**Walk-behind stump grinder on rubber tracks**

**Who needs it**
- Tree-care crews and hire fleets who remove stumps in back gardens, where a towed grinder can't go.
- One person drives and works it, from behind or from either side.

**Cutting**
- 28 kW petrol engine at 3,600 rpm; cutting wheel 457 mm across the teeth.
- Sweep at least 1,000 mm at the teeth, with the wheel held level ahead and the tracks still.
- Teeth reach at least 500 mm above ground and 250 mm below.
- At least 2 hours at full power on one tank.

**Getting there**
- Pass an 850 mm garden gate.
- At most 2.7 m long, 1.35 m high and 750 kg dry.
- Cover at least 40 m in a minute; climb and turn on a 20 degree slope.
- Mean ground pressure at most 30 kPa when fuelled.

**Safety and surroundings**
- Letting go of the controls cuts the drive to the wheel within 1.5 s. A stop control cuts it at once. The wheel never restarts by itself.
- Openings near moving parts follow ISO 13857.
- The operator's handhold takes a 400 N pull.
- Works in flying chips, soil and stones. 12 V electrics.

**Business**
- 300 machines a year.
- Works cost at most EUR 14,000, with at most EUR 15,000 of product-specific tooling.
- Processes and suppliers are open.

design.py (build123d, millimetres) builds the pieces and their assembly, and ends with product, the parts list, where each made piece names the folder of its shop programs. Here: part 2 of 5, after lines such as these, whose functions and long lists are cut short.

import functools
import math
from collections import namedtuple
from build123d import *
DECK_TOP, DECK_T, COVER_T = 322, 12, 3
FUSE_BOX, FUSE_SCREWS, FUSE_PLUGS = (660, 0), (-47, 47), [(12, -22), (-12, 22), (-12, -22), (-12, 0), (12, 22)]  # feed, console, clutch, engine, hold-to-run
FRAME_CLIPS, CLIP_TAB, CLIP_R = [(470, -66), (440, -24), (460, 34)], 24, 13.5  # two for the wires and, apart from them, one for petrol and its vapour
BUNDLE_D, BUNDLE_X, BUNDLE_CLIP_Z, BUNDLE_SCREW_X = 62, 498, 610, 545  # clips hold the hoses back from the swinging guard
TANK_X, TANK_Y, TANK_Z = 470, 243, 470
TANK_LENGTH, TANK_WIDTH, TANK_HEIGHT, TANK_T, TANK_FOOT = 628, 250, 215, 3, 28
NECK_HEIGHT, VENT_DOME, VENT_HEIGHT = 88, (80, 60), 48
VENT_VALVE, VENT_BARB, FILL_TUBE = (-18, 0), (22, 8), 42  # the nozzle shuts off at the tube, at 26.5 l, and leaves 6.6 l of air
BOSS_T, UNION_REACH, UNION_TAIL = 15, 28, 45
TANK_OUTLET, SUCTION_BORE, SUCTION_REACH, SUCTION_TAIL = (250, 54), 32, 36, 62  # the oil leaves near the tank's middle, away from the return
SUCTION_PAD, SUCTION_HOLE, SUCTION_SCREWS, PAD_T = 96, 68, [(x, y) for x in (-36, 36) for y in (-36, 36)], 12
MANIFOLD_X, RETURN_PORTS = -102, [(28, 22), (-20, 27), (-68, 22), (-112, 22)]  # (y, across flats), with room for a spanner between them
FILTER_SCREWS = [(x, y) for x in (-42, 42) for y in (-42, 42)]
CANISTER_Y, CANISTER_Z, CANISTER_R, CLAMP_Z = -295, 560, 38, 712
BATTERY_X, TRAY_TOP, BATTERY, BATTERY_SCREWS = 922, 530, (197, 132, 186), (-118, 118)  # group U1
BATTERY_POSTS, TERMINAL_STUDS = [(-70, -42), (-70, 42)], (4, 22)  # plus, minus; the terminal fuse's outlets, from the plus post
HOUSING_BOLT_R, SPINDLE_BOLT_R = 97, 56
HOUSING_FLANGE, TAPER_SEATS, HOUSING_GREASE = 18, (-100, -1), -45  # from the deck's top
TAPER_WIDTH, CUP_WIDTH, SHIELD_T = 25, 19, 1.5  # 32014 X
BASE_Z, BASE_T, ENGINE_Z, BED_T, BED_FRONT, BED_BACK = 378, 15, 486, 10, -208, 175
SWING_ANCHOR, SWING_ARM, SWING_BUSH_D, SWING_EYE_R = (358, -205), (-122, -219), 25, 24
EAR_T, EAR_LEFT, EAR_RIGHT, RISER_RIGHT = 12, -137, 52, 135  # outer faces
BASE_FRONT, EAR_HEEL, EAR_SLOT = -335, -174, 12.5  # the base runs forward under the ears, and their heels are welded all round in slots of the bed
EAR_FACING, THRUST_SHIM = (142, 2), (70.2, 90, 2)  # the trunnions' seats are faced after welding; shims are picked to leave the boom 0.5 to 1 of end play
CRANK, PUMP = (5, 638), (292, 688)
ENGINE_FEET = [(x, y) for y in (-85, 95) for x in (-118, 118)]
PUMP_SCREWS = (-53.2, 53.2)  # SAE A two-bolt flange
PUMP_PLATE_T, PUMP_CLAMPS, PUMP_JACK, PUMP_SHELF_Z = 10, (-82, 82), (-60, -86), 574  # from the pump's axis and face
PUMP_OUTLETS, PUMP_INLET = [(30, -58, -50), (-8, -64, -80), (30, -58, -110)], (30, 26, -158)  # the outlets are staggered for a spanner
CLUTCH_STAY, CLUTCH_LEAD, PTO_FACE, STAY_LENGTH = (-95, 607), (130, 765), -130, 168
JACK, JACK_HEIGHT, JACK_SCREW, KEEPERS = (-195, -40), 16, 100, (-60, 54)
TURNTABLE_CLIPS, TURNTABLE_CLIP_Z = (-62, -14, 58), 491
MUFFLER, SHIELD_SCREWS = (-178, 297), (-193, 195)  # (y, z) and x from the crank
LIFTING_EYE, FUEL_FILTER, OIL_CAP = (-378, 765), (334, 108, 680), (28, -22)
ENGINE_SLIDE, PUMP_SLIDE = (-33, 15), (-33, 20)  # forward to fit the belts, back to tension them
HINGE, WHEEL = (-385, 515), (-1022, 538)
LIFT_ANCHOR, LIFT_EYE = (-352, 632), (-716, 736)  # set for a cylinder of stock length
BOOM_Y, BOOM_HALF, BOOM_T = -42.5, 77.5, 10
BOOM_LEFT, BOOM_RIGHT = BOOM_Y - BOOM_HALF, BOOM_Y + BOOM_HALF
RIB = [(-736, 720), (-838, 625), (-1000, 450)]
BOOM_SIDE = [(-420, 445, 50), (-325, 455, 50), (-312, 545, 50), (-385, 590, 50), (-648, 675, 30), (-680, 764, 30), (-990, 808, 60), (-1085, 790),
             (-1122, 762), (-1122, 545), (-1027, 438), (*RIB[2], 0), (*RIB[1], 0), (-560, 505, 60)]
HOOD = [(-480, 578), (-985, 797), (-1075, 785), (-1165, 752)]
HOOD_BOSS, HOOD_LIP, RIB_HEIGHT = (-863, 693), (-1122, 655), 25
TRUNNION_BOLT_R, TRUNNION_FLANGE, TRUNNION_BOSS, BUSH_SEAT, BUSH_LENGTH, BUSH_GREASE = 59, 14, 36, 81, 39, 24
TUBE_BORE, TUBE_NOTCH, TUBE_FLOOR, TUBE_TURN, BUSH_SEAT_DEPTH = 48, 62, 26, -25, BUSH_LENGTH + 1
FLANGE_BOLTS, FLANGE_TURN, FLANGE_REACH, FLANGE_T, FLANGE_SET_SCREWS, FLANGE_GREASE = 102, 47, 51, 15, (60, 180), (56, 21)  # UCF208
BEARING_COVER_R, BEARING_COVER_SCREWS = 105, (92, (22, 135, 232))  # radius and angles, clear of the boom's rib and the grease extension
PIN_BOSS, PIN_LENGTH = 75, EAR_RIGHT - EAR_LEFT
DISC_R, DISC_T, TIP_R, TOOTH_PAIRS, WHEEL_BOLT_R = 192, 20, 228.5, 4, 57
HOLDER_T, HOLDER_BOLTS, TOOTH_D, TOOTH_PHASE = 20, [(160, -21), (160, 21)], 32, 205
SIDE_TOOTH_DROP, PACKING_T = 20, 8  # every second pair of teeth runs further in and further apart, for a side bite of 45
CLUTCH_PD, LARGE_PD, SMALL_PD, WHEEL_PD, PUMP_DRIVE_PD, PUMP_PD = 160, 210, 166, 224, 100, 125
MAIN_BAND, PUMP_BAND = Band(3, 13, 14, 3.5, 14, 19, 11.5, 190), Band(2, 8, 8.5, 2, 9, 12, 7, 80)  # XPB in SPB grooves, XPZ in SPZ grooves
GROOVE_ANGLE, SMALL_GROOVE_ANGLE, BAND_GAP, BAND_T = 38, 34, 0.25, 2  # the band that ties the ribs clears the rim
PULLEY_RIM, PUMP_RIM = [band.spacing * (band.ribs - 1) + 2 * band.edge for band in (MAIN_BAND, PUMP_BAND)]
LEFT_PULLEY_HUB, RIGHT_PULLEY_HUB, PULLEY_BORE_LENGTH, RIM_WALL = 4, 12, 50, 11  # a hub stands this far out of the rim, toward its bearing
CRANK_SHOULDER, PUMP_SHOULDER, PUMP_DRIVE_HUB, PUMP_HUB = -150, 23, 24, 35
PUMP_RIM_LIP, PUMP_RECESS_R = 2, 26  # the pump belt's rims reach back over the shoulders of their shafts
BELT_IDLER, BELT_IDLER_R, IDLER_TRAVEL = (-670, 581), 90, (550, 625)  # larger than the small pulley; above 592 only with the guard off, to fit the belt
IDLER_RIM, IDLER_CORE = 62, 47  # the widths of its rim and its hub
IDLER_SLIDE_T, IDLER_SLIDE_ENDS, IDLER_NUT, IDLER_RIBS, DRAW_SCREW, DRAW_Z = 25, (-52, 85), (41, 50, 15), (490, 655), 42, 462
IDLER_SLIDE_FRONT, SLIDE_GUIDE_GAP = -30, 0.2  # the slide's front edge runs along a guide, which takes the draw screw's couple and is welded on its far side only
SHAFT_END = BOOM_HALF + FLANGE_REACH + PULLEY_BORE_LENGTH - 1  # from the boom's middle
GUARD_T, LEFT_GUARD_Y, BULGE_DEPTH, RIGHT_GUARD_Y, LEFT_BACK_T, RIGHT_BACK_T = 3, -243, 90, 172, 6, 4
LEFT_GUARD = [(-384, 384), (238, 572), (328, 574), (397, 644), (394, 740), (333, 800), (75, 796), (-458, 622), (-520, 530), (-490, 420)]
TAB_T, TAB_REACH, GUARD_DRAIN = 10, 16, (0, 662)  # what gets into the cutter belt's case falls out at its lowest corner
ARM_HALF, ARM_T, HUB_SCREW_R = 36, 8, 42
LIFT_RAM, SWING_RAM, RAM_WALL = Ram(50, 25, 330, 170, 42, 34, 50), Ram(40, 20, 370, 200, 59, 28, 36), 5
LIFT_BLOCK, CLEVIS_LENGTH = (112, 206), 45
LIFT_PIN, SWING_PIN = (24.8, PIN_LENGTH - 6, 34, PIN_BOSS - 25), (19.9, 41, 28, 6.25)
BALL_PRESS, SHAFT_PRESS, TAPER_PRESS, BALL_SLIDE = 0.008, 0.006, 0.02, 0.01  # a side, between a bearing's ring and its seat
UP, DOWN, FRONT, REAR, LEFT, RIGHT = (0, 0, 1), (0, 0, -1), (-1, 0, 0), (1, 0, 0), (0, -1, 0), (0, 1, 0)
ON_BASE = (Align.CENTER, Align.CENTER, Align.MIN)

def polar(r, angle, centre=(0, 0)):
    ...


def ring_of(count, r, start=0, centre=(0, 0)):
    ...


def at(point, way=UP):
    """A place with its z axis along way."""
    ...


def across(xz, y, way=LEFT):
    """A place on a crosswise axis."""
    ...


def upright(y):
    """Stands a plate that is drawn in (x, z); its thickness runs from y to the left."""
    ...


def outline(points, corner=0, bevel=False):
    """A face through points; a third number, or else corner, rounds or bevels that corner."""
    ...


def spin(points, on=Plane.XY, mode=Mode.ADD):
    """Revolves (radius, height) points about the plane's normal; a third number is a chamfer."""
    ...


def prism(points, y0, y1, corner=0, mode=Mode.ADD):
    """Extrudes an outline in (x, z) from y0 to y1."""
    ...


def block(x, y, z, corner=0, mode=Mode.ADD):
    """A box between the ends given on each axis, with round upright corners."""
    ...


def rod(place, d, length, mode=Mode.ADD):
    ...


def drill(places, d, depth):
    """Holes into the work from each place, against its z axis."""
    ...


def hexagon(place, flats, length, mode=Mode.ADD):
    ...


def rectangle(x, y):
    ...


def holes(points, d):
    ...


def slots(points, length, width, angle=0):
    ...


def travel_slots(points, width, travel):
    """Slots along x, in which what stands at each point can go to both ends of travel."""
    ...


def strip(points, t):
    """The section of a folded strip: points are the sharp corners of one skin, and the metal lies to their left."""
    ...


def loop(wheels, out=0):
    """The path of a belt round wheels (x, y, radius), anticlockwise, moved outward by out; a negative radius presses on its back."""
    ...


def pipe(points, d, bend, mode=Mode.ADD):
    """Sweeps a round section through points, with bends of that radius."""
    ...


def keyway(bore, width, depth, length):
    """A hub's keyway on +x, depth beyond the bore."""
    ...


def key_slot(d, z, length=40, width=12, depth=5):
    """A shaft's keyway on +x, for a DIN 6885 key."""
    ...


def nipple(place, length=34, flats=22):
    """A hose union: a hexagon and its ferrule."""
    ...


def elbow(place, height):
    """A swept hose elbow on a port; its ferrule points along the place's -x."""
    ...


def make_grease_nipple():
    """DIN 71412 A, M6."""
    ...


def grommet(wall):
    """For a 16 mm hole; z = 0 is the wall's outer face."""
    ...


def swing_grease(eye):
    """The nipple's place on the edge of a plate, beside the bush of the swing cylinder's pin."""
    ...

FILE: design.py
def make_fuel_union():
    """Draws from 8 over the floor, through the tank's top, so that a burst hose can't empty the tank by gravity alone. Its hose tail points along -x."""
    tail, dip = at((0, 0, UNION_REACH), FRONT), BOSS_T + TANK_HEIGHT - 8
    with BuildPart() as p:
        rod(Pos(0, 0, -dip), 20, 30)  # strainer
        rod(Pos(0, 0, -dip), 10, dip)
        rod(Pos(0, 0, -BOSS_T), 33, BOSS_T)
        hexagon(Pos(), 41, 10)
        rod(Pos(), 16, UNION_REACH + 8)
        rod(tail, 10, UNION_TAIL)
        rod(Pos(0, 0, -dip), 7, dip + UNION_REACH + 4, Mode.SUBTRACT)
        rod(tail, 6, UNION_TAIL, Mode.SUBTRACT)
        block((-16, 16), (-3, 3), (UNION_REACH + 8, UNION_REACH + 16), 2)  # shut-off cock, drawn open
    return p.part


def make_suction_pad():
    with BuildPart() as p:
        with BuildSketch():
            RectangleRounded(SUCTION_PAD, SUCTION_PAD, 12)
            holes([(0, 0)], SUCTION_HOLE)
            holes(SUCTION_SCREWS, 8)
        extrude(amount=PAD_T)
    return p.part


def make_suction_union():
    """A flanged elbow whose hose tail points along -x; its strainer, 280 cm2, comes out through the pad."""
    half, dip, path = SUCTION_PAD / 2, 165, [(0, 0, 0), (0, 0, SUCTION_REACH), (-SUCTION_TAIL, 0, SUCTION_REACH)]
    with BuildPart() as p:
        block((-half, half), (-half, half), (0, 8), 12)
        spin([(0, 0), (0, -dip), (32, -dip, 2), (32, 140 - dip, 2), (22, 140 - dip), (22, 0)])
        pipe(path, SUCTION_BORE + 6, 26)
        pipe(path, SUCTION_BORE, 26, Mode.SUBTRACT)
        rod(Pos(0, 0, -dip), SUCTION_BORE, dip, Mode.SUBTRACT)  # the mesh is drawn as an open end
        drill([Pos(*h, 8) for h in SUCTION_SCREWS], 9, 8)
    return p.part


def make_vent_valve():
    """Stands upright in the dome's lid, so that its float shuts only when the machine tips or petrol reaches it; its barb points along -x."""
    length, height = VENT_BARB
    with BuildPart() as p:
        grommet(TANK_T)
        spin([(0, -34), (7, -34, 1), (7, -4), (4.2, -4), (4.2, 2), (6, 2), (6, height + 5, 1), (0, height + 5)])
        rod(at((0, 0, height), FRONT), 7, length)
        rod(Pos(0, 0, -34), 5, 37 + height, Mode.SUBTRACT)
        rod(at((0, 0, height), FRONT), 4, length, Mode.SUBTRACT)
    return p.part


def make_vent_dome():
    with BuildPart() as p:
        with BuildSketch():
            RectangleRounded(*VENT_DOME, 6)
            offset(amount=-TANK_T, mode=Mode.SUBTRACT)
        extrude(amount=VENT_HEIGHT)
    return p.part


def make_vent_lid():
    with BuildPart() as p:
        with BuildSketch():
            RectangleRounded(*[side - 2 for side in VENT_DOME], 5)
            holes([VENT_VALVE], 16)
        extrude(amount=TANK_T)
    return p.part


def make_filter_pad():
    with BuildPart() as p:
        with BuildSketch():
            RectangleRounded(124, 124, 22)
            holes([(0, 0)], 68)
            holes(FILTER_SCREWS, 8)
        extrude(amount=PAD_T)
    return p.part


def make_return_filter():
    with BuildPart() as p:
        block((-56, 56), (-56, 56), (0, 10), 18)
        spin([(0, -160), (32, -160, 5), (32, 0), (43, 0), (43, 62), (49, 62), (49, 76, 3), (30, 82), (0, 82)])
        hexagon(Pos(0, 0, 82), 30, 12)
        with Locations((0, 0, 76)), PolarLocations(29, 6):  # the lid's ribs
            Box(32, 4, 10, align=ON_BASE)
        with Locations((0, 0, 10)), PolarLocations(43, 4, 90):  # the head's ribs
            Box(10, 8, 52, align=ON_BASE)
        hexagon(at((-40, -26, 40)), 19, 34)  # gauge port's plug
        block((20, 52), (-24, 24), (10, 60), 4)
        rod(at((-30, 0, 40), FRONT), 40, 28)
        drill([at((*h, 10)) for h in FILTER_SCREWS], 9, 10)
    return p.part


def make_return_manifold():
    """Gathers the two valves' returns and the motors' drains."""
    with BuildPart() as p:
        hexagon(at((-58, 0, 40), FRONT), 32, 12)
        rod(at((-58, 0, 40), FRONT), 24, -MANIFOLD_X - 58)
        rod(at((MANIFOLD_X, RETURN_PORTS[0][0] + 15, 40), LEFT), 30, RETURN_PORTS[0][0] - RETURN_PORTS[-1][0] + 30)
        for y, flats in RETURN_PORTS:
            rod(at((MANIFOLD_X, y, 40), DOWN), 18, 16)
            nipple(at((MANIFOLD_X, y, 24), DOWN), 38, flats)
    return p.part


def make_canister_bracket():
    with BuildPart() as p:
        with BuildSketch():
            add(outline([(-60, 0), (60, 0), (60, 45, 10), (-60, 45, 10)]))
            holes([(side * (CANISTER_R + 4), CLAMP_Z - TANK_Z - TANK_HEIGHT) for side in (-1, 1)], 9)
        extrude(amount=5)
    return p.part


def make_canister():
    with BuildPart() as p:
        spin([(0, 0), (CANISTER_R - 8, 0, 3), (CANISTER_R - 8, 130), (CANISTER_R, 138), (CANISTER_R, 215, 3), (0, 215)])
        for z in (-9, 4.2):  # beads either side of the U-bolt
            rod(Pos(0, 0, CLAMP_Z - CANISTER_Z + z), 2 * CANISTER_R + 6, 4.8)
        block((20, CANISTER_R), (-22, 22), (132, 168))  # saddle
        block((CANISTER_R, 50), (-30, 30), (0, 215), mode=Mode.SUBTRACT)
        rod(at((0, -8, 215)), 14, 16)
        spin([(8, -14), (15, -14, 1), (15, 12), (0, 12), (0, 0), (8, 0)], Plane((10, -8, 238), z_dir=FRONT))  # breather
        for x in (-14, 14):
            rod(at((x, 20, 215)), 10, 14)
    return p.part


def make_u_bolt():
    r = CANISTER_R + 4
    with BuildPart() as p:
        with BuildLine() as path:
            Line((58, -r), (0, -r))
            ThreePointArc((0, -r), (-r, 0), (0, r))
            Line((0, r), (58, r))
        sweep(Face(Wire.make_circle(4, Plane((58, -r, 0), z_dir=FRONT))), path.wire())
    return p.part


def make_battery_box():
    with BuildPart() as p:
        block((-136, 136), (-88, 88), (0, 190), 14)
        block((-133, 133), (-85, 85), (3, 190), 11, Mode.SUBTRACT)
        drill([at((x, 0, 3)) for x in BATTERY_SCREWS], 9, 3)
        block((-137, -130), (-52, 52), (166, 190), mode=Mode.SUBTRACT)  # cable way
        for side in (-1, 1):  # ribs that locate the battery, and catches for the lid
            for x in (-60, 60):
                block((x - 1.5, x + 1.5), sorted((side * (BATTERY[1] / 2 + 0.2), side * 86)), (3, 120))
                block(sorted((side * (BATTERY[0] / 2 + 0.2), side * 134)), (0.7 * x - 1.5, 0.7 * x + 1.5), (3, 120))
            block((-40, 40), sorted((side * 87, side * 90)), (176, 180))
    return p.part


def make_battery_lid():
    with BuildPart() as p:
        block((-143, 143), (-94, 94), (168, 226), 20)
        fillet(p.edges().group_by(Axis.Z)[-1], 14)
        block((-145, 145), (-96, 96), (168, 200), 22)  # skirt
        block((-140, 140), (-90.2, 90.2), (168, 190), 17, Mode.SUBTRACT)
        block((-130, 130), (-82, 82), (190, 222), 10, Mode.SUBTRACT)
        block((-146, -130), (-52, 52), (168, 190), mode=Mode.SUBTRACT)
        for side in (-1, 1):
            block((-40, 40), sorted((side * 89.4, side * 91)), (172, 175.9))
    return p.part


def make_battery():
    length, width, height = BATTERY
    with BuildPart() as p:
        block((-length / 2, length / 2), (-width / 2, width / 2), (0, height - 26), 5)
        for post in BATTERY_POSTS:
            rod(at((*post, height - 26)), 16, 20)
    return p.part


def make_terminal_fuse():
    """Clamps on the plus post, and holds a fuse for each of the two leads under its cover; the origin is at the post's foot."""
    with BuildPart() as p:
        block((-26, 14), (-14, 18), (2, 28), 4)
        block((-34, -18), (-6, 30), (10, 28), 2)
        rod(Pos(), 16, 20.5, Mode.SUBTRACT)
    return p.part


def make_battery_clamp():
    with BuildPart() as p:
        with BuildSketch():
            RectangleRounded(2 * BATTERY_SCREWS[1] + 26, 30, 6)
            holes([(x, 0) for x in BATTERY_SCREWS], 9)
        extrude(amount=5)
    return p.part


def make_fuse_box():
    with BuildPart() as p:
        block((-25, 25), (-57, 57), (0, 4), 6)
        block((-25, 25), (-35, 35), (4, 48), 5)
        drill([at((0, y, 4)) for y in FUSE_SCREWS], 6.6, 4)
        for plug in FUSE_PLUGS:  # sealed and keyed, with their cable grips
            rod(Pos(*plug, 48), 18, 10)
    return p.part


def p_clip(bore, r, width, tab, hole):
    """Rubber-lined; its axis lies along x, r over the face that it is screwed to, and the tab points along -y."""
    with BuildPart() as p:
        rod(at((-width / 2, 0, r), REAR), 2 * r, width)
        block((-width / 2, width / 2), (-tab - 1.2 * hole, 0), (0, 2))
        rod(at((-width / 2, 0, r), REAR), bore, width, Mode.SUBTRACT)
        drill([Pos(0, -tab, 2)], hole, 2)
    return p.part


def make_cable_clip():
    return p_clip(22, CLIP_R, 15, CLIP_TAB, 6.6)


BUNDLE_CLIP_R = BUNDLE_D / 2 + 3


def make_bundle_clip():
    return p_clip(BUNDLE_D, BUNDLE_CLIP_R, 25, BUNDLE_SCREW_X - BUNDLE_X, 9)


# ---------------------------------------------------------------- swing bearing and turntable
BASE_TOP, BED_Z = BASE_Z + BASE_T, ENGINE_Z - BED_T
CYLINDER_Z = BASE_Z + BASE_T / 2
LOWER_SEAT, UPPER_SEAT = TAPER_SEATS
LEFT_BACK_Y = EAR_LEFT - LEFT_BACK_T


def make_swing_housing():
    seat = 55 - TAPER_PRESS
    with BuildPart() as p:  # seats for two 32014 bearings and a lip seal
        spin([(seat, LOWER_SEAT + 1, 1), (75, LOWER_SEAT + 1, 2), (75, 0), (115, 0, 1), (115, HOUSING_FLANGE, 2), (75, HOUSING_FLANGE), (75, 35, 2), (seat, 35, 1),
              (seat, UPPER_SEAT), (49, UPPER_SEAT), (49, LOWER_SEAT + TAPER_WIDTH), (seat, LOWER_SEAT + TAPER_WIDTH)])
        drill([at((*h, HOUSING_FLANGE)) for h in ring_of(6, HOUSING_BOLT_R)], 13.5, HOUSING_FLANGE)
        drill([at((-75, 0, HOUSING_GREASE), FRONT)], 6, 8)
        drill([at((-67, 0, HOUSING_GREASE), FRONT)], 5, 20)
    return p.part


def make_spindle():
    top, shoulder = BASE_Z - DECK_TOP, UPPER_SEAT + TAPER_WIDTH
    with BuildPart() as p:  # M70 x 2 for the lock nut
        spin([(0, -122), (35, -122, 2), (35, LOWER_SEAT + 2), (33.5, LOWER_SEAT + 2), (33.5, LOWER_SEAT + 8), (35, LOWER_SEAT + 8), (35, UPPER_SEAT - 5), (35 + TAPER_PRESS, UPPER_SEAT - 3),
              (35 + TAPER_PRESS, shoulder), (42.5, shoulder, 1), (42.5, top - 20), (75, top - 20, 1), (75, top, 1), (29.8, top), (29.8, top + 10, 1), (0, top + 10)])
        drill([at((*h, top)) for h in ring_of(6, SPINDLE_BOLT_R)], 16, 20)
    return p.part


def make_taper_cone():
    with BuildPart() as p:
        spin([(35, 0, 0.5), (43, 0), (49, TAPER_WIDTH), (35, TAPER_WIDTH, 1.5)])
    return p.part


def make_taper_cup():
    with BuildPart() as p:
        spin([(43.05, 0), (55, 0, 1.5), (55, CUP_WIDTH, 0.5), (47.61, CUP_WIDTH)])
    return p.part


def make_grease_shield():
    with BuildPart() as p:  # turns 1 mm under the housing
        with BuildSketch():
            Circle(68)
            holes([(0, 0)], 70.5)
        extrude(amount=SHIELD_T)
    return p.part


def make_lock_nut():
    with BuildPart() as p:
        spin([(35, 0), (42.5, 0), (46, 4), (46, 14), (35, 14)])
        with PolarLocations(46, 4):
            Box(7, 8, 30, mode=Mode.SUBTRACT)
    return p.part


def make_turntable_base():
    (x, y), r = SWING_ARM, SWING_EYE_R
    with BuildPart() as p:
        with BuildSketch():
            add(outline([(BASE_FRONT, EAR_LEFT - 5, 4), (x - 62, EAR_LEFT - 5, 20), (x - r, y - r, 24), (x + r, y - r, 20), (x + r, EAR_LEFT - 5, 12), (22, EAR_LEFT - 5), (85, -88, 60), (125, 0, 90),
                         (85, 100, 60), (22, RISER_RIGHT + 5), (-90, RISER_RIGHT + 5), (-170, EAR_RIGHT + 6, 30), (-252, EAR_RIGHT + 6, 60), (BASE_FRONT, EAR_RIGHT, 0)], 6))
            holes([(0, 0)], 60)
            holes(ring_of(6, SPINDLE_BOLT_R), 17.5)
            holes([SWING_ARM], SWING_BUSH_D)
        extrude(amount=BASE_T)
        drill([swing_grease(SWING_ARM)], 6, r)
    return p.part


def ear_outline():
    with BuildSketch() as s:
        add(outline([(BASE_FRONT - 20, BASE_TOP, 30), (-80, BASE_TOP), (-80, BED_Z), (EAR_HEEL, BED_Z), (-268, 723, 40), (-323, 778, 30), (-386, 803, 30), (-434, 760, 30), (-484, 660, 30),
                     (-490, 600, 30), (-470, 470, 40), (-420, 428, 40)]))
        add(outline([(-442, 680), (-272, 690), (-316, 742), (-416, 734)], 8), mode=Mode.SUBTRACT)
        holes([LIFTING_EYE], 32)
        holes([(-464, 638)], 20)
        holes([polar(95, angle, HINGE) for angle in (135, 315)], 9)  # for the welding jig and the mill
        holes([LIFT_ANCHOR], 40.3)
        holes([HINGE], 70)
        holes(ring_of(4, TRUNNION_BOLT_R, 45, HINGE), 10)
    return s.sketch


def ear(z, outward):
    """The trunnion's seat is faced into the side at z, which looks outward."""
    plate = ear_outline()
    with BuildPart() as p:
        extrude(plate, EAR_T)
        drill([at((*HINGE, z), outward)], *EAR_FACING)
    return p.part


def make_ear():
    return ear(EAR_T, UP)


def make_right_ear():
    return ear(0, DOWN)


def make_ear_boss():
    with BuildPart() as p:
        spin([(10, -EAR_T), (15.85, -EAR_T, 1), (15.85, 22, 1), (10, 22, 1)])
    return p.part


def make_riser():
    with BuildPart() as p:
        with BuildSketch():
            add(outline([(-80, BASE_TOP), (20, BASE_TOP), (58, 441, 20), (BED_BACK, 446), (BED_BACK, BED_Z), (-80, BED_Z)]))
        extrude(amount=EAR_T)
    return p.part


def make_turntable_web():
    with BuildPart() as p:
        with BuildSketch():
            add(outline(rectangle((EAR_LEFT + EAR_T, EAR_RIGHT - EAR_T), (BASE_TOP, BED_Z))))
            slots([(-75, 432)], 70, 40)  # the lift cylinder's hoses
        extrude(amount=BED_T)
    return p.part


def make_engine_bed():
    with BuildPart() as p:  # slots tension the first belt
        with BuildSketch():
            add(outline(rectangle((BED_FRONT, BED_BACK), (EAR_LEFT, 148)), 8))
            holes([(0, 0)], 150)
            with Locations(*[((BED_FRONT + EAR_HEEL) / 2, y) for y in (EAR_LEFT + EAR_T / 2, EAR_RIGHT - EAR_T / 2)]):
                Rectangle(EAR_HEEL - BED_FRONT, EAR_SLOT, mode=Mode.SUBTRACT)
            travel_slots([(CRANK[0] + x, y) for x, y in ENGINE_FEET], 11, ENGINE_SLIDE)
        extrude(amount=BED_T)
    return p.part


def make_nut_bar():
    with BuildPart() as p:
        with BuildSketch():
            RectangleRounded(276, 30, 5)
            holes([(x, 0) for x, _ in ENGINE_FEET[:2]], 10)
        extrude(amount=10)
    return p.part


def make_bar_keeper():
    """Welded under the bed; a nut bar slides in two of them."""
    with BuildPart() as p:
        with BuildSketch():
            add(outline([(-24, 0), (-24, -20, 4), (24, -20, 4), (24, 0), (16, 0), (16, -10.5), (-16, -10.5), (-16, 0)]))
        extrude(amount=6)
    return p.part

def make_turntable_back():
    """Ties bed and risers together; its horn braces the guard's back plate beside the pump, and takes the pump's jack screw."""
    with BuildPart() as p:
        with BuildSketch():
            add(outline([(EAR_LEFT, 446), (RISER_RIGHT, 446), (RISER_RIGHT, 500, 8), (-45, 500, 20), (-75, 590, 40), (-112, 780, 8), (EAR_LEFT, 780)]))
            with Locations(*[(y, BED_Z - 6) for _, y in ENGINE_FEET[::2]]):
                RectangleRounded(36, 13, 2, mode=Mode.SUBTRACT)  # the nut bars go in here
            holes([(y + CLIP_TAB, TURNTABLE_CLIP_Z) for y in TURNTABLE_CLIPS], 6)
        extrude(amount=BED_T)
    return p.part


def make_pump_shelf():
    """Braces the back plate under the pump."""
    front = BED_BACK + BED_T
    with BuildPart() as p:
        with BuildSketch():
            add(outline([(front, EAR_LEFT), (326, EAR_LEFT), (326, -117, 8), (front, -75)]))
        extrude(amount=8)
    return p.part


def make_pump_plate():
    """Carries the pump, and slides on the back plate to tension its belt."""
    with BuildPart() as p:
        with BuildSketch():
            add(outline([(-70, -104), (25, -104), (70, -40), (70, 40), (22, 100), (-22, 100), (-70, 40)], 5))
            holes([(0, 0)], 83)  # SAE A pilot
            holes([(0, z) for z in PUMP_SCREWS], 11)
            holes([(0, z) for z in PUMP_CLAMPS], 10)
        extrude(amount=PUMP_PLATE_T)
    return p.part


def make_jack_block():
    with BuildPart() as p:
        with BuildSketch():
            add(outline([(-16, -JACK_HEIGHT), (16, -JACK_HEIGHT), (16, 16, 10), (-16, 16, 10)]))
            holes([(0, 0)], 12)
        extrude(amount=BASE_T)
    return p.part


def make_left_back_plate():
    with BuildPart() as p:
        with BuildSketch():
            add(outline([LEFT_GUARD[0], (-200, 440), (175, 450), *LEFT_GUARD[1:]], 6))
            slots([polar(15, 108, LIFT_ANCHOR)], 74, 44, 108)  # clears the lift cylinder's pin
            holes([HINGE], EAR_FACING[0] + 4)
            holes([CLUTCH_LEAD], 16)
            travel_slots([CRANK], 56, ENGINE_SLIDE)
            travel_slots([CLUTCH_STAY], 26, ENGINE_SLIDE)
            travel_slots([PUMP], 34, PUMP_SLIDE)  # the pump follows the engine, and tensions its own belt
            travel_slots([(PUMP[0], PUMP[1] + z) for z in PUMP_SCREWS], 22, PUMP_SLIDE)
            travel_slots([(PUMP[0], PUMP[1] + z) for z in PUMP_CLAMPS], 11, PUMP_SLIDE)
        extrude(amount=LEFT_BACK_T)
    return p.part


def make_lead_grommet():
    with BuildPart() as p:
        grommet(LEFT_BACK_T)
    return p.part


def make_guard_tab():
    with BuildPart() as p:
        with BuildSketch():
            Rectangle(2 * TAB_REACH, 30)
            holes([(0, 0)], 8)
        extrude(amount=TAB_T)
    return p.part


def make_clutch_stay():
    """Keeps the clutch's coil from turning. It is screwed to the crankcase and slides with the engine; the coil's slotted tab floats on it."""
    with BuildPart() as p:
        with BuildSketch():
            Circle(10)
            holes([(0, 0)], 12)
        extrude(amount=STAY_LENGTH)
    return p.part


def make_pin_boss():
    with BuildPart() as p:
        spin([(12.5, 0, 1), (20, 0, 1), (20, PIN_BOSS, 1), (12.5, PIN_BOSS, 1)])
        drill([at((0, 20, PIN_BOSS - LIFT_PIN[3]), RIGHT)], 5, 40)
    return p.part


def headed_pin(d, grip, head, cross):
    """z = 0 is under the head."""
    with BuildPart() as p:
        spin([(0, 5), (head / 2, 5, 1), (head / 2, 0), (d / 2, 0), (d / 2, -grip - 6, 1), (0, -grip - 6)])
        drill([at((0, d / 2, -cross), RIGHT)], 5, d)
    return p.part


def make_lift_pin():
    return headed_pin(*LIFT_PIN)


def make_swing_pin():
    return headed_pin(*SWING_PIN)


def make_latch_pivot():
    groove = -2 * ARM_HALF - 0.3
    with BuildPart() as p:
        spin([(0, 4), (9, 4, 1), (9, 0), (5.93, 0), (5.93, groove), (4.5, groove), (4.5, groove - 1.15), (5.93, groove - 1.15), (5.93, groove - 5, 1), (0, groove - 5)])
    return p.part


# ---------------------------------------------------------------- hydraulic cylinders: z runs from each pin into the cylinder, x along the pin
# The pins ask 370.1 to 569.9 of the swing cylinder and 330.3 to 500 of the lift cylinder, so the ends of the strokes are the stops.
def oil_ways(ram):
    """Where the oil enters: through the cap and through the gland, both beyond the piston's travel."""
    return ram.cap - 5, ram.cap + ram.stroke + ram.piston + 7


SWING_PORTS = [Location(Plane((SWING_RAM.bore / 2 + RAM_WALL + 2, 0, z), x_dir=UP, z_dir=REAR)) for z in oil_ways(SWING_RAM)]
LIFT_PORTS = [Location(Plane((x, 80, z), x_dir=UP, z_dir=RIGHT)) for x, z in ((-12, 138), (12, 180))]
SWING_ELBOW, LIFT_ELBOW = 13, 34


def clevis():
    extrude(at((-20.5, 0, 0), REAR) * outline([(-20, -22, 20), (20, -22, 20), (20, CLEVIS_LENGTH), (-20, CLEVIS_LENGTH)]), 41, dir=REAR)
    block((-8, 8), (-21, 21), (-23, 37), mode=Mode.SUBTRACT)
    drill([at((20.5, 0, 0), REAR)], 20, 41)
    drill([at((20.5 - SWING_PIN[3], 20, 0), RIGHT)], 5, 40)


def eye():
    rod(at((-18, 0, 0), REAR), 44, 36)
    rod(Pos(0, 0, 14), 26, 12)
    add(at((0, 0, -21.5), DOWN) * make_grease_nipple())  # feeds the eye's bush
    drill([at((18, 0, 0), REAR)], 25, 36)


def barrel(ram, foot):
    """Cap, tube and gland; a pocket in the cap and one round the rod lead the oil behind the piston at either end of its stroke."""
    r, bore, rod_r, top = ram.bore / 2 + RAM_WALL, ram.bore / 2 + 0.05, ram.rod / 2 + 0.05, ram.cap + ram.stroke + ram.piston
    end = top + ram.gland
    spin([(0, foot), (r, foot, 3), (r, end, 2), (rod_r, end), (rod_r, top + 12), (rod_r + 3, top + 12), (rod_r + 3, top), (bore, top), (bore, ram.cap), (12, ram.cap), (12, ram.cap - 9), (0, ram.cap - 9)])
    drill([at((*polar(r, angle), end - 12), (*polar(1, angle), 0)) for angle in range(45, 360, 90)], 7, 2)  # the gland's sunk screws


def piston_rod(ram, foot):
    r, end = ram.rod / 2, ram.shut - ram.cap
    spin([(0, foot), (r, foot), (r, end - ram.piston), (ram.bore / 2, end - ram.piston), (ram.bore / 2, end), (0, end)])


def make_swing_barrel():
    with BuildPart() as p:
        barrel(SWING_RAM, CLEVIS_LENGTH)
        clevis()
        for port in SWING_PORTS:
            rod(port * Pos(0, 0, -5), 18, 5)
        drill(SWING_PORTS, 6, 17)
        nipple(SWING_PORTS[0])
        elbow(SWING_PORTS[1], SWING_ELBOW)
    return p.part


def make_swing_rod():
    with BuildPart() as p:
        piston_rod(SWING_RAM, CLEVIS_LENGTH)
    return p.part


def make_swing_clevis():
    with BuildPart() as p:
        clevis()
    return p.part


def make_lift_barrel():
    r = LIFT_RAM.bore / 2 + RAM_WALL
    with BuildPart() as p:
        barrel(LIFT_RAM, 24)
        eye()
        block((-26, 26), (r - 2, 80), LIFT_BLOCK, 3)  # load-holding valve
        for start, z in zip((LIFT_BLOCK[0] + 6, LIFT_BLOCK[1] - 6), oil_ways(LIFT_RAM)):  # a pipe from it to each end
            rod(at((0, r - 3, z), RIGHT), 18, 9)
            pipe([(0, 54, start), (0, 54, z), (0, r, z)], 12, 16)
            pipe([(0, 54, start), (0, 54, z), (0, 10, z)], 6, 16, Mode.SUBTRACT)
        for side in (-1, 1):  # its two cartridges
            hexagon(at((side * 26, 56, sum(LIFT_BLOCK) / 2), (side, 0, 0)), 14, 3)
        for port in LIFT_PORTS:
            elbow(port, LIFT_ELBOW)
    return p.part


def make_lift_rod():
    with BuildPart() as p:
        piston_rod(LIFT_RAM, 24)
        eye()
    return p.part


# ---------------------------------------------------------------- engine: the origin is on the crank's axis
ENGINE_FOOT, OIL_FILTER_Z = ENGINE_Z - CRANK[1], 320
BANKS = [Plane((0, 0, 0), x_dir=RIGHT, z_dir=(side, 0, 1)) for side in (-1, 1)]
STAY_HOLE = across((CLUTCH_STAY[0] - CRANK[0], CLUTCH_STAY[1] - CRANK[1]), PTO_FACE)
V_NOTCH = [(0, 178, 45), (56, 222, 60), (94, 345), (-94, 345), (-56, 222, 60)]


def make_engine_block():
    with BuildPart() as p:
        prism([(-98, ENGINE_FOOT), (98, ENGINE_FOOT), (98, -72), (135, -20), (135, 45), (60, 140), (-60, 140), (-135, 45), (-135, -20), (-98, -72)], PTO_FACE, 152, 12)
        block((-140, 140), (-108, 118), (ENGINE_FOOT, ENGINE_FOOT + 20), 12)
        for bank in BANKS:
            rod(bank.location * Pos(0, 0, 90), 108, 165)
            with BuildSketch(*[bank.offset(s) for s in range(138, 250, 14)]):
                RectangleRounded(150, 140, 22)
            extrude(amount=5)
            with BuildSketch(bank.offset(245)):
                RectangleRounded(150, 130, 14)
            extrude(amount=55)
        block((-28, 28), (120, 150), (135, 300))
        block((-28, 28), (120, 205), (262, 300))
        spin([(0, 262), (30, 262), (37, 275), (37, OIL_FILTER_Z), (0, OIL_FILTER_Z)], Plane((0, 205, 0)))  # oil filter stand
        drill([at((0, PTO_FACE, 0), LEFT)], 45.1, 30)
        drill([STAY_HOLE], 10, 35)
        drill([at((*h, ENGINE_FOOT + 20)) for h in ENGINE_FEET], 11, 20)
    return p.part


def make_intake_manifold():
    with BuildPart() as p:
        block((-45, 45), (-45, 45), (140, 300), 18)
        block((-60, 60), (-60, 60), (300, 370), 18)  # throttle body
        for side in (-1, 1):
            pipe([(0, 0, 275), (side * 80, 0, 275), (side * 104, 0, 251)], 44, 30)
    return p.part


def make_crankshaft():
    shoulder = -CRANK_SHOULDER
    with BuildPart() as p:
        spin([(0, 100.2), (22.5, 100.2), (22.5, shoulder), (18.25, shoulder), (18.25, shoulder + 113, 1), (8, shoulder + 113), (8, shoulder + 73), (0, shoulder + 73)])
        block((12, 22), (-4.75, 4.75), (shoulder + 2, shoulder + 105))
    return p.part


def make_valve_cover():
    with BuildPart() as p:
        with BuildSketch():
            RectangleRounded(140, 126, 18)
        with BuildSketch(Plane.XY.offset(46)):
            RectangleRounded(116, 98, 18)
        loft()
        fillet(p.edges().group_by(Axis.Z)[-1], 9)
        hexagon(Pos(0, 0, 46), 13, 6)
    return p.part


def make_engine_oil_cap():
    """On the front valve cover, along its bank."""
    with BuildPart() as p:
        spin([(0, 0), (19, 0), (19, 12), (29, 12, 2), (29, 28, 3), (0, 28)])
    return p.part


def make_fuel_filter():
    with BuildPart() as p:  # the hose is drawn through it
        spin([(6.1, 0), (9, 0), (20, 12), (20, 40), (23, 40), (23, 46), (9, 54), (6.1, 54)])
    return p.part


def make_fan_housing():
    half = [(90, -166), (165, -105), (212, 15), (231, 130), (224, 215), (180, 285), (100, 323)]
    rim = [(0, -182), *half, (0, 330), *[(-x, z) for x, z in half[::-1]]]

    def section(y, size):
        return Wire([Edge.make_spline([Vector(x * size, y, z * size) for x, z in rim], periodic=True)])

    with BuildPart() as p:
        add(Solid.make_loft([section(y, size) for y, size in ((152, 1), (185, 1), (218, 0.985), (246, 0.94), (268, 0.85))]))
        spin([(0, 0), (170, 0), (166, 24), (146, 40), (0, 40)], Plane((0, 245, 0), z_dir=RIGHT))  # volute
        for side in (-1, 1):  # cylinder baffles
            prism([(side * x, z) for x, z in ((138, 50), (205, 70), (222, 200), (175, 278), (100, 310), (64, 145))], 76, 154, 15)
        prism(V_NOTCH, 70, 300, mode=Mode.SUBTRACT)
        with BuildSketch(Plane.XZ.offset(-270)):  # the seam of the two clean-out panels round the volute
            Circle(188)
            holes([(0, 0)], 372)
            Rectangle(400, 200, align=(Align.CENTER, Align.MAX), mode=Mode.SUBTRACT)
            Rectangle(100, 400, mode=Mode.SUBTRACT)
        extrude(amount=30, mode=Mode.SUBTRACT)
        for side in (-1, 1):  # their other seams, and a sunk screw each
            prism([(side * x, z) for x, z in ((49, 178), (51, 178), (78, 262), (76, 262))], 266, 270, mode=Mode.SUBTRACT)
            block(sorted((side * 186, side * 215)), (215, 270), (-1, 1), mode=Mode.SUBTRACT)
            drill([at((side * 132, 270, 150), RIGHT)], 18, 14)
            hexagon(at((side * 132, 256, 150), RIGHT), 10, 5)
    return p.part


def make_fan_grille():
    """+y is down."""
    with BuildPart() as p:
        spin([(0, 28), (112, 28), (138, 4), (138, 0), (132, 0), (110, 24), (0, 24)])
        with BuildSketch():
            for y in range(-80, 97, 16):  # a waisted field of bars
                with Locations((0, y)):
                    SlotOverall(min(112 + abs(y) / 4, 2 * math.sqrt(108 ** 2 - y ** 2)), 9)
            for x, length in ((78, 124), (94, 88)):
                with Locations((-x, 0), (x, 0)):
                    SlotOverall(length, 9, rotation=90)
            for start in (-42, 138):  # slots in the rim, at the sides only
                with PolarLocations(122, 14, start, 84, endpoint=True):
                    SlotOverall(20, 7)
            with PolarLocations(101, 11, 238, 64, endpoint=True):
                SlotOverall(12, 6)
        extrude(amount=30, mode=Mode.SUBTRACT)
        for spot in [polar(124, angle) for angle in (55, 125, 270)]:  # its three screws, on their bosses
            rod(Pos(*spot, 9), 20, 13)
            hexagon(Pos(*spot, 22), 10, 4)
    return p.part


def make_key_panel():
    with BuildPart() as p:
        prism([V_NOTCH[0], V_NOTCH[1], (87, 324), (-87, 324), V_NOTCH[-1]], 210, 268)
        prism([(-43, 330), (-43, 260, 20), (43, 260, 20), (43, 330)], 200, 270, mode=Mode.SUBTRACT)
        rod(at((18, 268, 230), RIGHT), 26, 8)
        block((16.5, 19.5), (276, 304), (218, 242))  # ignition key
        drill([at((-14, 268, 230), RIGHT)], 16, 8)
        hexagon(at((-14, 260, 230), RIGHT), 8, 4)  # the panel's sunk screw
        for x, z in ((54, 262), (64, 300)):  # lamps
            rod(at((x, 268, z), RIGHT), 16, 5)
    return p.part


def make_oil_filter():
    with BuildPart() as p:
        Cylinder(40, 84, align=ON_BASE)
        fillet(p.edges().group_by(Axis.Z)[-1], 12)
    return p.part


def make_air_cleaner():
    with BuildPart() as p:
        bands = [(r, x + dx) for x in (-56, 50) for r, dx in ((72, -6), (77, -4), (77, 4), (72, 6))]
        spin([(0, -180), (60, -180), (72, -166), *bands, (72, 166), (60, 180), (0, 180)], Plane((0, 0, 470), z_dir=REAR))
        for x in (-172, 172):  # grip notches in the end caps
            with Locations(*[(x, y, z) for y, z in ring_of(10, 78, 18, (0, 470))]):
                Box(26, 20, 20, mode=Mode.SUBTRACT)
        block((-48, 48), (-45, 45), (370, 430), 20)
        block((62, 150), (-46, 46), (366, 430), 25)  # intake snout
        for x, way in ((-56, -1), (50, 1)):  # over-centre latches, each with its wire bail
            for angle in (-55, 125):
                seat = Pos(x, 0, 470) * Rot(angle, 0, 0) * Pos(0, 0, 71)
                extrude(seat * outline(rectangle((-16, 22) if way > 0 else (-22, 16), (-9, 9)), 3), 12, dir=Plane(seat).z_dir)
                pipe([(seat * Pos(way * along, beside, 8)).position for along, beside in ((12, -8), (52, -15), (52, 15), (12, 8))], 3, 5)
    return p.part


def make_engine_controller():
    with BuildPart() as p:
        block((-178, -88), (96, 122), (338, 445), 8)
        block((-182, -84), (92, 98), (338, 452))  # its bracket
        block((-110, -60), (20, 100), (338, 346))
        block((-62, 58), (98, 106), (384, 458), 2)  # slope gauge
        block((-90, -50), (98, 106), (384, 400))
        with BuildSketch(Plane.XZ.offset(-106)):  # its ticks, 7.5 degrees apart
            with Locations((-2, 480)), PolarLocations(64, 13, 225, 90, endpoint=True):
                Rectangle(10, 1.5)
        extrude(amount=0.5, mode=Mode.SUBTRACT)
        block((-150, -110), (122, 140), (346, 374), 3)  # the loom's plug
    return p.part


def make_throttle():
    with BuildPart() as p:
        block((60, 185), (20, 110), (328, 331), 6)
        for x, y, d in ((105, 85, 30), (150, 50, 22), (165, 92, 16)):  # governor levers and their pivots
            rod(Pos(x, y, 331), d, 14)
            hexagon(Pos(x, y, 345), 10, 10)
        block((90, 175), (44, 56), (342, 345))
        block((100, 250), (84, 98), (342, 345))
        rod(Pos(244, 91, 345), 12, 20)
    return p.part


def make_starter():
    with BuildPart() as p:
        rod(at((185, 10, -60), RIGHT), 80, 138)
        rod(at((190, 50, -2), RIGHT), 46, 98)
        block((135, 170), (120, 148), (-12, 20))
    return p.part


def make_muffler():
    y, z = MUFFLER
    with BuildPart() as p:
        spin([(0, -236), (60, -236, 6), (60, 236, 6), (0, 236)], Plane((0, y, z), z_dir=REAR))
        for x in (-185, 185):
            pipe([(x, -75, 190), (x, y, 190), (x, y, z - 40)], 38, 40)
        spin([(18, 0), (20, 0), (23, 76), (21, 76)], Plane((-235, y, z - 8), z_dir=FRONT))
        for x in SHIELD_SCREWS:
            rod(at((x, y - 50, z), LEFT), 18, 18.5)
        drill([at((x, y - 68.5, z), LEFT) for x in SHIELD_SCREWS], 6, 14)
        rod(at((236, y, z), REAR), 20, 8)
    return p.part


def make_muffler_guard():
    with BuildPart() as p:
        with BuildSketch():
            add(outline(ring_of(8, 64, 22.5), 15))
            slots([(x, z) for z, row in ((-46, (-13, 13)), (-33, (-26, 0, 26)), (-20, (-39, -13, 13, 39)), (0, (-42, 42)), (20, (-39, -13, 13, 39)), (33, (-26, 0, 26)), (46, (-13, 13))) for x in row], 19, 6)
        extrude(amount=2)
    return p.part


def make_heat_shield():
    """The origin is on the muffler's axis."""
    with BuildPart() as p:
        extrude(at((-243, 0, 0), REAR) * strip([(35, 72), (-22, 72), (-70, 27), (-70, -47)], 1.5), 490, dir=REAR)
        with BuildSketch(Plane.XZ.offset(68)):
            with Locations(*[(1 + 24 * k, -9) for k in (-9.3, *range(-7, 8), 9.3)]):
                SlotOverall(46, 6, rotation=90)
            with Locations(*[(x, 0) for x in SHIELD_SCREWS]):
                Circle(3.5)
        extrude(amount=3, mode=Mode.SUBTRACT)
    return p.part


# ---------------------------------------------------------------- belt drives
def groove_angle(pitch_d, band):
    return SMALL_GROOVE_ANGLE if pitch_d <= band.small_d else GROOVE_ANGLE


def wedges(band, angle, top, bottom, middle=0, play=0):
    """A band's ribs or their grooves, from below upward, as (height over the pitch line, place along the axis)."""
    slope = math.tan(math.radians(angle / 2))
    return [(up, middle + band.spacing * (k - (band.ribs - 1) / 2) + side * (band.width / 2 - play + up * slope))
            for k in range(band.ribs) for up, side in ((top, -1), (bottom, -1), (bottom, 1), (top, 1))]


def grooves(pitch_d, middle, band):
    """The grooves in a pulley's rim, to ISO 4183."""
    return [(pitch_d / 2 + up, z) for up, z in wedges(band, groove_angle(pitch_d, band), band.above, -band.below, middle)]


def pulley(pitch_d, hub):
    r, recess, top = pitch_d / 2 + MAIN_BAND.above, pitch_d / 2 - MAIN_BAND.below - RIM_WALL, hub + PULLEY_RIM
    with BuildPart() as p:
        spin([(20, 0, 1), (26, 0), (26, 2), (34, 2, 1), (34, hub), (r, hub, 1), *grooves(pitch_d, hub + PULLEY_RIM / 2, MAIN_BAND), (r, top, 1),
              (recess, top, 1), (recess, PULLEY_BORE_LENGTH), (20, PULLEY_BORE_LENGTH, 1)])
        keyway(40, 12, 3.3, PULLEY_BORE_LENGTH)
    return p.part


def make_large_pulley():
    return pulley(LARGE_PD, LEFT_PULLEY_HUB)


def make_small_pulley():
    return pulley(SMALL_PD, RIGHT_PULLEY_HUB)


def make_wheel_pulley():
    return pulley(WHEEL_PD, RIGHT_PULLEY_HUB)


def pump_pulley(pitch_d, hub, bore, key, key_depth):
    """Its hub stands on the shaft's shoulder at z = 0."""
    r = pitch_d / 2 + PUMP_BAND.above
    with BuildPart() as p:
        spin([(bore / 2, 0, 1), (PUMP_RECESS_R, 0), (PUMP_RECESS_R, -PUMP_RIM_LIP, 0.5), (r, -PUMP_RIM_LIP, 0.5), *grooves(pitch_d, PUMP_RIM / 2 - PUMP_RIM_LIP, PUMP_BAND), (r, hub, 0.5), (bore / 2, hub, 1)])
        keyway(bore, key, key_depth, hub)
    return p.part


def make_pump_drive_pulley():
    return pump_pulley(PUMP_DRIVE_PD, PUMP_DRIVE_HUB, 36.5, 9.5, 4.2)


def make_pump_pulley():
    return pump_pulley(PUMP_PD, PUMP_HUB, 20, 6, 2.8)


def belt(wheels, band):
    """A banded wedge belt round wheels (x, z, pitch radius). Bent round a pulley, its flanks close to the angle of the grooves."""
    top = band.above + BAND_GAP
    with BuildPart() as p:
        for run in loop(wheels).edges():
            angle = groove_angle(2 * run.radius, band) if run.geom_type == GeomType.CIRCLE else GROOVE_ANGLE
            ribs = wedges(band, angle, top, top - band.height, play=0.03)
            section = outline([(top + BAND_T, ribs[0][1]), *ribs, (top + BAND_T, ribs[-1][1])])
            start, way = run.position_at(0), run.tangent_at(0)
            sweep(Plane(start, x_dir=way.cross(Vector(UP)), z_dir=-way) * section, run)
    return p.part


def make_engine_belt():
    return belt([(*CRANK, CLUTCH_PD / 2), (*HINGE, LARGE_PD / 2)], MAIN_BAND)


def make_cutter_belt():
    back = MAIN_BAND.above + BAND_GAP + BAND_T
    return belt([(*HINGE, SMALL_PD / 2), (*BELT_IDLER, -BELT_IDLER_R - back), (*WHEEL, WHEEL_PD / 2)], MAIN_BAND)


def make_pump_belt():
    return belt([(*CRANK, PUMP_DRIVE_PD / 2), (*PUMP, PUMP_PD / 2)], PUMP_BAND)


CLUTCH_FACE, CLUTCH_ROTOR, CLUTCH_COIL, CLUTCH_LENGTH, CLUTCH_BORE_LENGTH = 78, 100, 122, 126, 91  # from its seat to the friction face and to each part's outer end


def make_clutch_rotor():
    """The clutch's parts stand on the pump's drive pulley, with z outward."""
    with BuildPart() as p:
        spin([(18.25, 0), (30, 0), (30, CLUTCH_FACE), (88, CLUTCH_FACE), (88, CLUTCH_ROTOR, 2), (30, CLUTCH_ROTOR), (30, CLUTCH_COIL + 0.1), (36, CLUTCH_COIL + 0.1),
              (36, CLUTCH_LENGTH, 1), (8.5, CLUTCH_LENGTH), (8.5, CLUTCH_BORE_LENGTH), (18.25, CLUTCH_BORE_LENGTH)])
        keyway(36.5, 9.5, 4.2, CLUTCH_BORE_LENGTH)
    return p.part


def make_clutch_pulley():
    r, armature = CLUTCH_PD / 2 + MAIN_BAND.above, CLUTCH_FACE - 12
    with BuildPart() as p:  # with the armature, drawn engaged
        spin([(30, 1), (r, 1, 1), *grooves(CLUTCH_PD, 1 + PULLEY_RIM / 2, MAIN_BAND), (r, armature), (88, armature, 1), (88, CLUTCH_FACE), (30, CLUTCH_FACE)])
    return p.part


def make_clutch_coil():
    x, z = CLUTCH_STAY[0] - CRANK[0], CLUTCH_STAY[1] - CRANK[1]
    with BuildPart() as p:  # on its own bearing on the rotor
        spin([(30.05, CLUTCH_ROTOR + 0.1), (36, CLUTCH_ROTOR + 0.1), (36, CLUTCH_ROTOR + 0.5), (80, CLUTCH_ROTOR + 0.5), (80, CLUTCH_COIL, 3), (30.05, CLUTCH_COIL)])
        with BuildSketch(Plane.XY.offset(CLUTCH_COIL - 6.5)):
            with Locations((0.9 * x, 0.9 * z)):
                SlotOverall(70, 38, rotation=math.degrees(math.atan2(z, x)))
            slots([(x, z)], 27, 21, math.degrees(math.atan2(z, x)))
        extrude(amount=5)
    return p.part


PUMP_STUB = at((PUMP_INLET[0], 108, -68), DOWN)


def make_pump():
    """Three sections on one shaft, with one inlet; z runs out through the guard's back plate."""
    with BuildPart() as p:
        spin([(0, -125), (70, -125, 10), (70, 0, 2), (41.275, 0), (41.275, 6, 0.5), (13.05, 6), (13.05, -20), (0, -20)])  # SAE A pilot
        drill([at((0, y, 0)) for y in PUMP_SCREWS], 10, 20)
        block((PUMP_INLET[0] - 24, PUMP_INLET[0] + 24), (40, 132), (-68, -28), 5)
        rod(PUMP_STUB, 42, 14)
        for outlet in PUMP_OUTLETS:  # an outlet for each section
            nipple(at(outlet, LEFT), 44)
    return p.part


def make_pump_elbow():
    """Swept, of the suction hose's bore; its swivel nut draws it onto the pump's inlet."""
    (x, y, z), top = PUMP_INLET, PUMP_STUB.position.Y
    with BuildPart() as p:
        pipe([PUMP_STUB.position, (x, top, z), (x, y + 30, z)], SUCTION_BORE + 6, 40)
        hexagon(PUMP_STUB * Pos(0, 0, 2), 50, 20)
        rod(at((x, y + 40, z), LEFT), SUCTION_BORE + 18, 40)
        rod(PUMP_STUB, 42, 14, Mode.SUBTRACT)
    return p.part


PUMP_SHAFT_END = PUMP_SHOULDER + PUMP_HUB - 1


def make_pump_shaft():
    with BuildPart() as p:  # with its key
        spin([(0, -19.8), (13, -19.8), (13, PUMP_SHOULDER), (10, PUMP_SHOULDER), (10, PUMP_SHAFT_END, 0.5), (4, PUMP_SHAFT_END), (4, PUMP_SHAFT_END - 20), (0, PUMP_SHAFT_END - 20)])
        block((6, 12.5), (-3, 3), (PUMP_SHOULDER + 2, PUMP_SHAFT_END - 2))
    return p.part


def make_trunnion():
    """Carries the boom on its spigot and the jackshaft in its 6208 bearing; z runs outward from its faced seat in the ear."""
    seat = TRUNNION_BOSS - 18.5  # the outer rings slide in their seats, and the shaft floats 1 between the two shoulders
    with BuildPart() as p:
        spin([(24, -52), (34.92, -52, 1), (34.92, 0), (70, 0, 1), (70, TRUNNION_FLANGE, 1), (48, TRUNNION_FLANGE), (48, TRUNNION_BOSS, 1), (40 + BALL_SLIDE, TRUNNION_BOSS, 0.5), (40 + BALL_SLIDE, seat), (35, seat), (35, seat - 3), (24, seat - 3)])
        drill([at((*h, TRUNNION_FLANGE)) for h in ring_of(4, TRUNNION_BOLT_R, 45)], 11, TRUNNION_FLANGE)
    return p.part


KEY_AT = SHAFT_END - 24


def make_jackshaft():
    shoulder = BOOM_HALF + FLANGE_REACH - 18
    side = [(0, SHAFT_END - 32), (6, SHAFT_END - 32), (6, SHAFT_END), (20 + SHAFT_PRESS, SHAFT_END, 1), (20 + SHAFT_PRESS, shoulder), (22.5, shoulder)]
    with BuildPart() as p:
        spin(side + [(c[0], -c[1], *c[2:]) for c in side[::-1]])
        for z in (-KEY_AT, KEY_AT):
            key_slot(40, z)
    return p.part


def make_belt_idler():
    """z = 0 is the middle of the belt."""
    side = [(20.05, -15), (16.05, -15), (16.05, -21), (24, -21), (24, -3), (BELT_IDLER_R - 3, -3), (BELT_IDLER_R - 3, -IDLER_RIM / 2), (BELT_IDLER_R, -IDLER_RIM / 2, 1)]
    with BuildPart() as p:
        spin(side + [(c[0], -c[1], *c[2:]) for c in side[::-1]])
    return p.part


def make_belt_idler_core():
    side = [(6.1, -IDLER_CORE / 2), (16, -IDLER_CORE / 2), (16, -14.9), (20, -14.9)]
    with BuildPart() as p:
        spin(side + [(r, -z) for r, z in side[::-1]])
    return p.part


RIGHT_BACK_Y = BOOM_RIGHT + RIB_HEIGHT + RIGHT_BACK_T
CUTTER_BELT_Y = BOOM_RIGHT + FLANGE_REACH + RIGHT_PULLEY_HUB + PULLEY_RIM / 2


def make_idler_spacer():
    length = CUTTER_BELT_Y - IDLER_CORE / 2 - RIGHT_BACK_Y - IDLER_SLIDE_T
    with BuildPart() as p:
        spin([(6.5, 0), (20, 0, 0.5), (20, length, 0.5), (6.5, length)])
    return p.part


def make_idler_slide():
    """Bridges the two ribs behind the back plate; the draw screw pulls its ear down to tension the cutter belt. It covers its slot; +y is down."""
    low, high = IDLER_SLIDE_ENDS
    with BuildPart() as p:
        with BuildSketch():
            add(outline([(IDLER_SLIDE_FRONT, -high), (28, -high), (28, -10), (DRAW_SCREW + 13, -10), (DRAW_SCREW + 13, 10), (28, 10), (28, -low), (IDLER_SLIDE_FRONT, -low)], 3))
            holes([(0, 0)], 13)
        extrude(amount=IDLER_SLIDE_T)
        drill([at((DRAW_SCREW, 10, IDLER_SLIDE_T / 2), RIGHT)], 10, 20)
    return p.part


def make_idler_nut():
    """Slides between the ribs, which keep it from turning."""
    with BuildPart() as p:
        with BuildSketch():
            RectangleRounded(*IDLER_NUT[:2], 4)
            holes([(0, 0)], 12)
        extrude(amount=IDLER_NUT[2])
    return p.part


def make_draw_anchor():
    with BuildPart() as p:
        with BuildSketch():
            add(outline([(-16, -IDLER_SLIDE_T / 2), (16, -IDLER_SLIDE_T / 2), (16, 15, 8), (-16, 15, 8)]))
            holes([(0, 0)], 11)
        extrude(amount=10)
    return p.part


def make_shaft_washer():
    with BuildPart() as p:
        with BuildSketch():
            Circle(27)
            holes([(0, 0)], 13)
        extrude(amount=5)
    return p.part


# ---------------------------------------------------------------- boom and cutter wheel
FLANGE_HOLES = ring_of(4, FLANGE_BOLTS / math.sqrt(2), FLANGE_TURN + 45)
COVER_HOLES = [polar(BEARING_COVER_SCREWS[0], angle) for angle in BEARING_COVER_SCREWS[1]]
TOOTH_X, TOOTH_SEAT, WHEEL_HUB_HALF, WHEEL_SHAFT_D = TIP_R - TOOTH_D / 2 - 2, 14, 35, 39.98
POCKET_PLACES = [Rot(0, 0, TOOTH_PHASE + 360 * k / TOOTH_PAIRS) * Pos(-SIDE_TOOTH_DROP * (k % 2), 0) for k in range(TOOTH_PAIRS)]  # opposite ones are alike, for balance

def make_boom_side():
    with BuildPart() as p:
        with BuildSketch():
            add(outline(BOOM_SIDE, 15))
            holes([HINGE], 90.4)
            holes([LIFT_EYE], 40.3)
            holes([WHEEL], 60)
            holes([(WHEEL[0] + x, WHEEL[1] + z) for x, z in FLANGE_HOLES], 15)
            holes([HOOD_BOSS], 21)  # a 20 bar through the boss and both sides locks the wheel for a change of teeth
            holes([(-995, 728), (-790, 744), (-835, 756)], 18)
            slots([(-1072, 698)], 75, 8, 90)
        extrude(amount=BOOM_T)
    return p.part


def make_hood():
    half = BOOM_HALF - BOOM_T
    with BuildPart() as p:
        extrude(upright(half) * strip(HOOD, 6), 2 * half, dir=LEFT)
    return p.part


def make_boom_rib():
    with BuildPart() as p:
        extrude(strip(RIB[::-1], 6), RIB_HEIGHT)
    return p.part


def make_hood_lip():
    with BuildPart() as p:
        with BuildSketch():
            Rectangle(RIB_HEIGHT, 195)
        extrude(amount=6)
    return p.part


def make_guard_spacer():
    """Two of these ribs carry the belt idler's load from the guard's back plate into the boom; the idler slide's guide is the same strip."""
    with BuildPart() as p:
        with BuildSketch():
            Rectangle(RIB_HEIGHT, IDLER_RIBS[1] - IDLER_RIBS[0])
        extrude(amount=6)
    return p.part


def make_hood_boss():
    with BuildPart() as p:
        spin([(10.5, 0), (33, 0), (33, 8, 1), (18, 8), (18, 38, 1), (10.5, 38, 1)])
    return p.part


def make_hood_disc():
    with BuildPart() as p:
        with BuildSketch():
            Circle(40)
            holes([(0, 0)], 21)
            holes(ring_of(3, 26, 90), 7)
        extrude(amount=6)
    return p.part


def make_pivot_tube():
    """Joins the boom's sides against twist, holds both bushes in line and keeps chips off the jackshaft.
    The lift cylinder dips into its notch at full depth; the thick wall stays closed under it."""
    half, seat = BOOM_HALF + 1, BUSH_SEAT / 2
    side = [(TUBE_BORE / 2, half - BUSH_SEAT_DEPTH, 0.5), (seat, half - BUSH_SEAT_DEPTH), (seat, half, 1), (45, half, 0.5)]
    with BuildPart() as p:
        spin(side + [(c[0], -c[1], *c[2:]) for c in side[::-1]])
        block((-45, 45), (TUBE_FLOOR, 45), (-TUBE_NOTCH / 2, TUBE_NOTCH / 2), mode=Mode.SUBTRACT)
        drill([at((0, 45, end * (half - BUSH_GREASE)), RIGHT) for end in (-1, 1)], 6, 8)
    return p.part
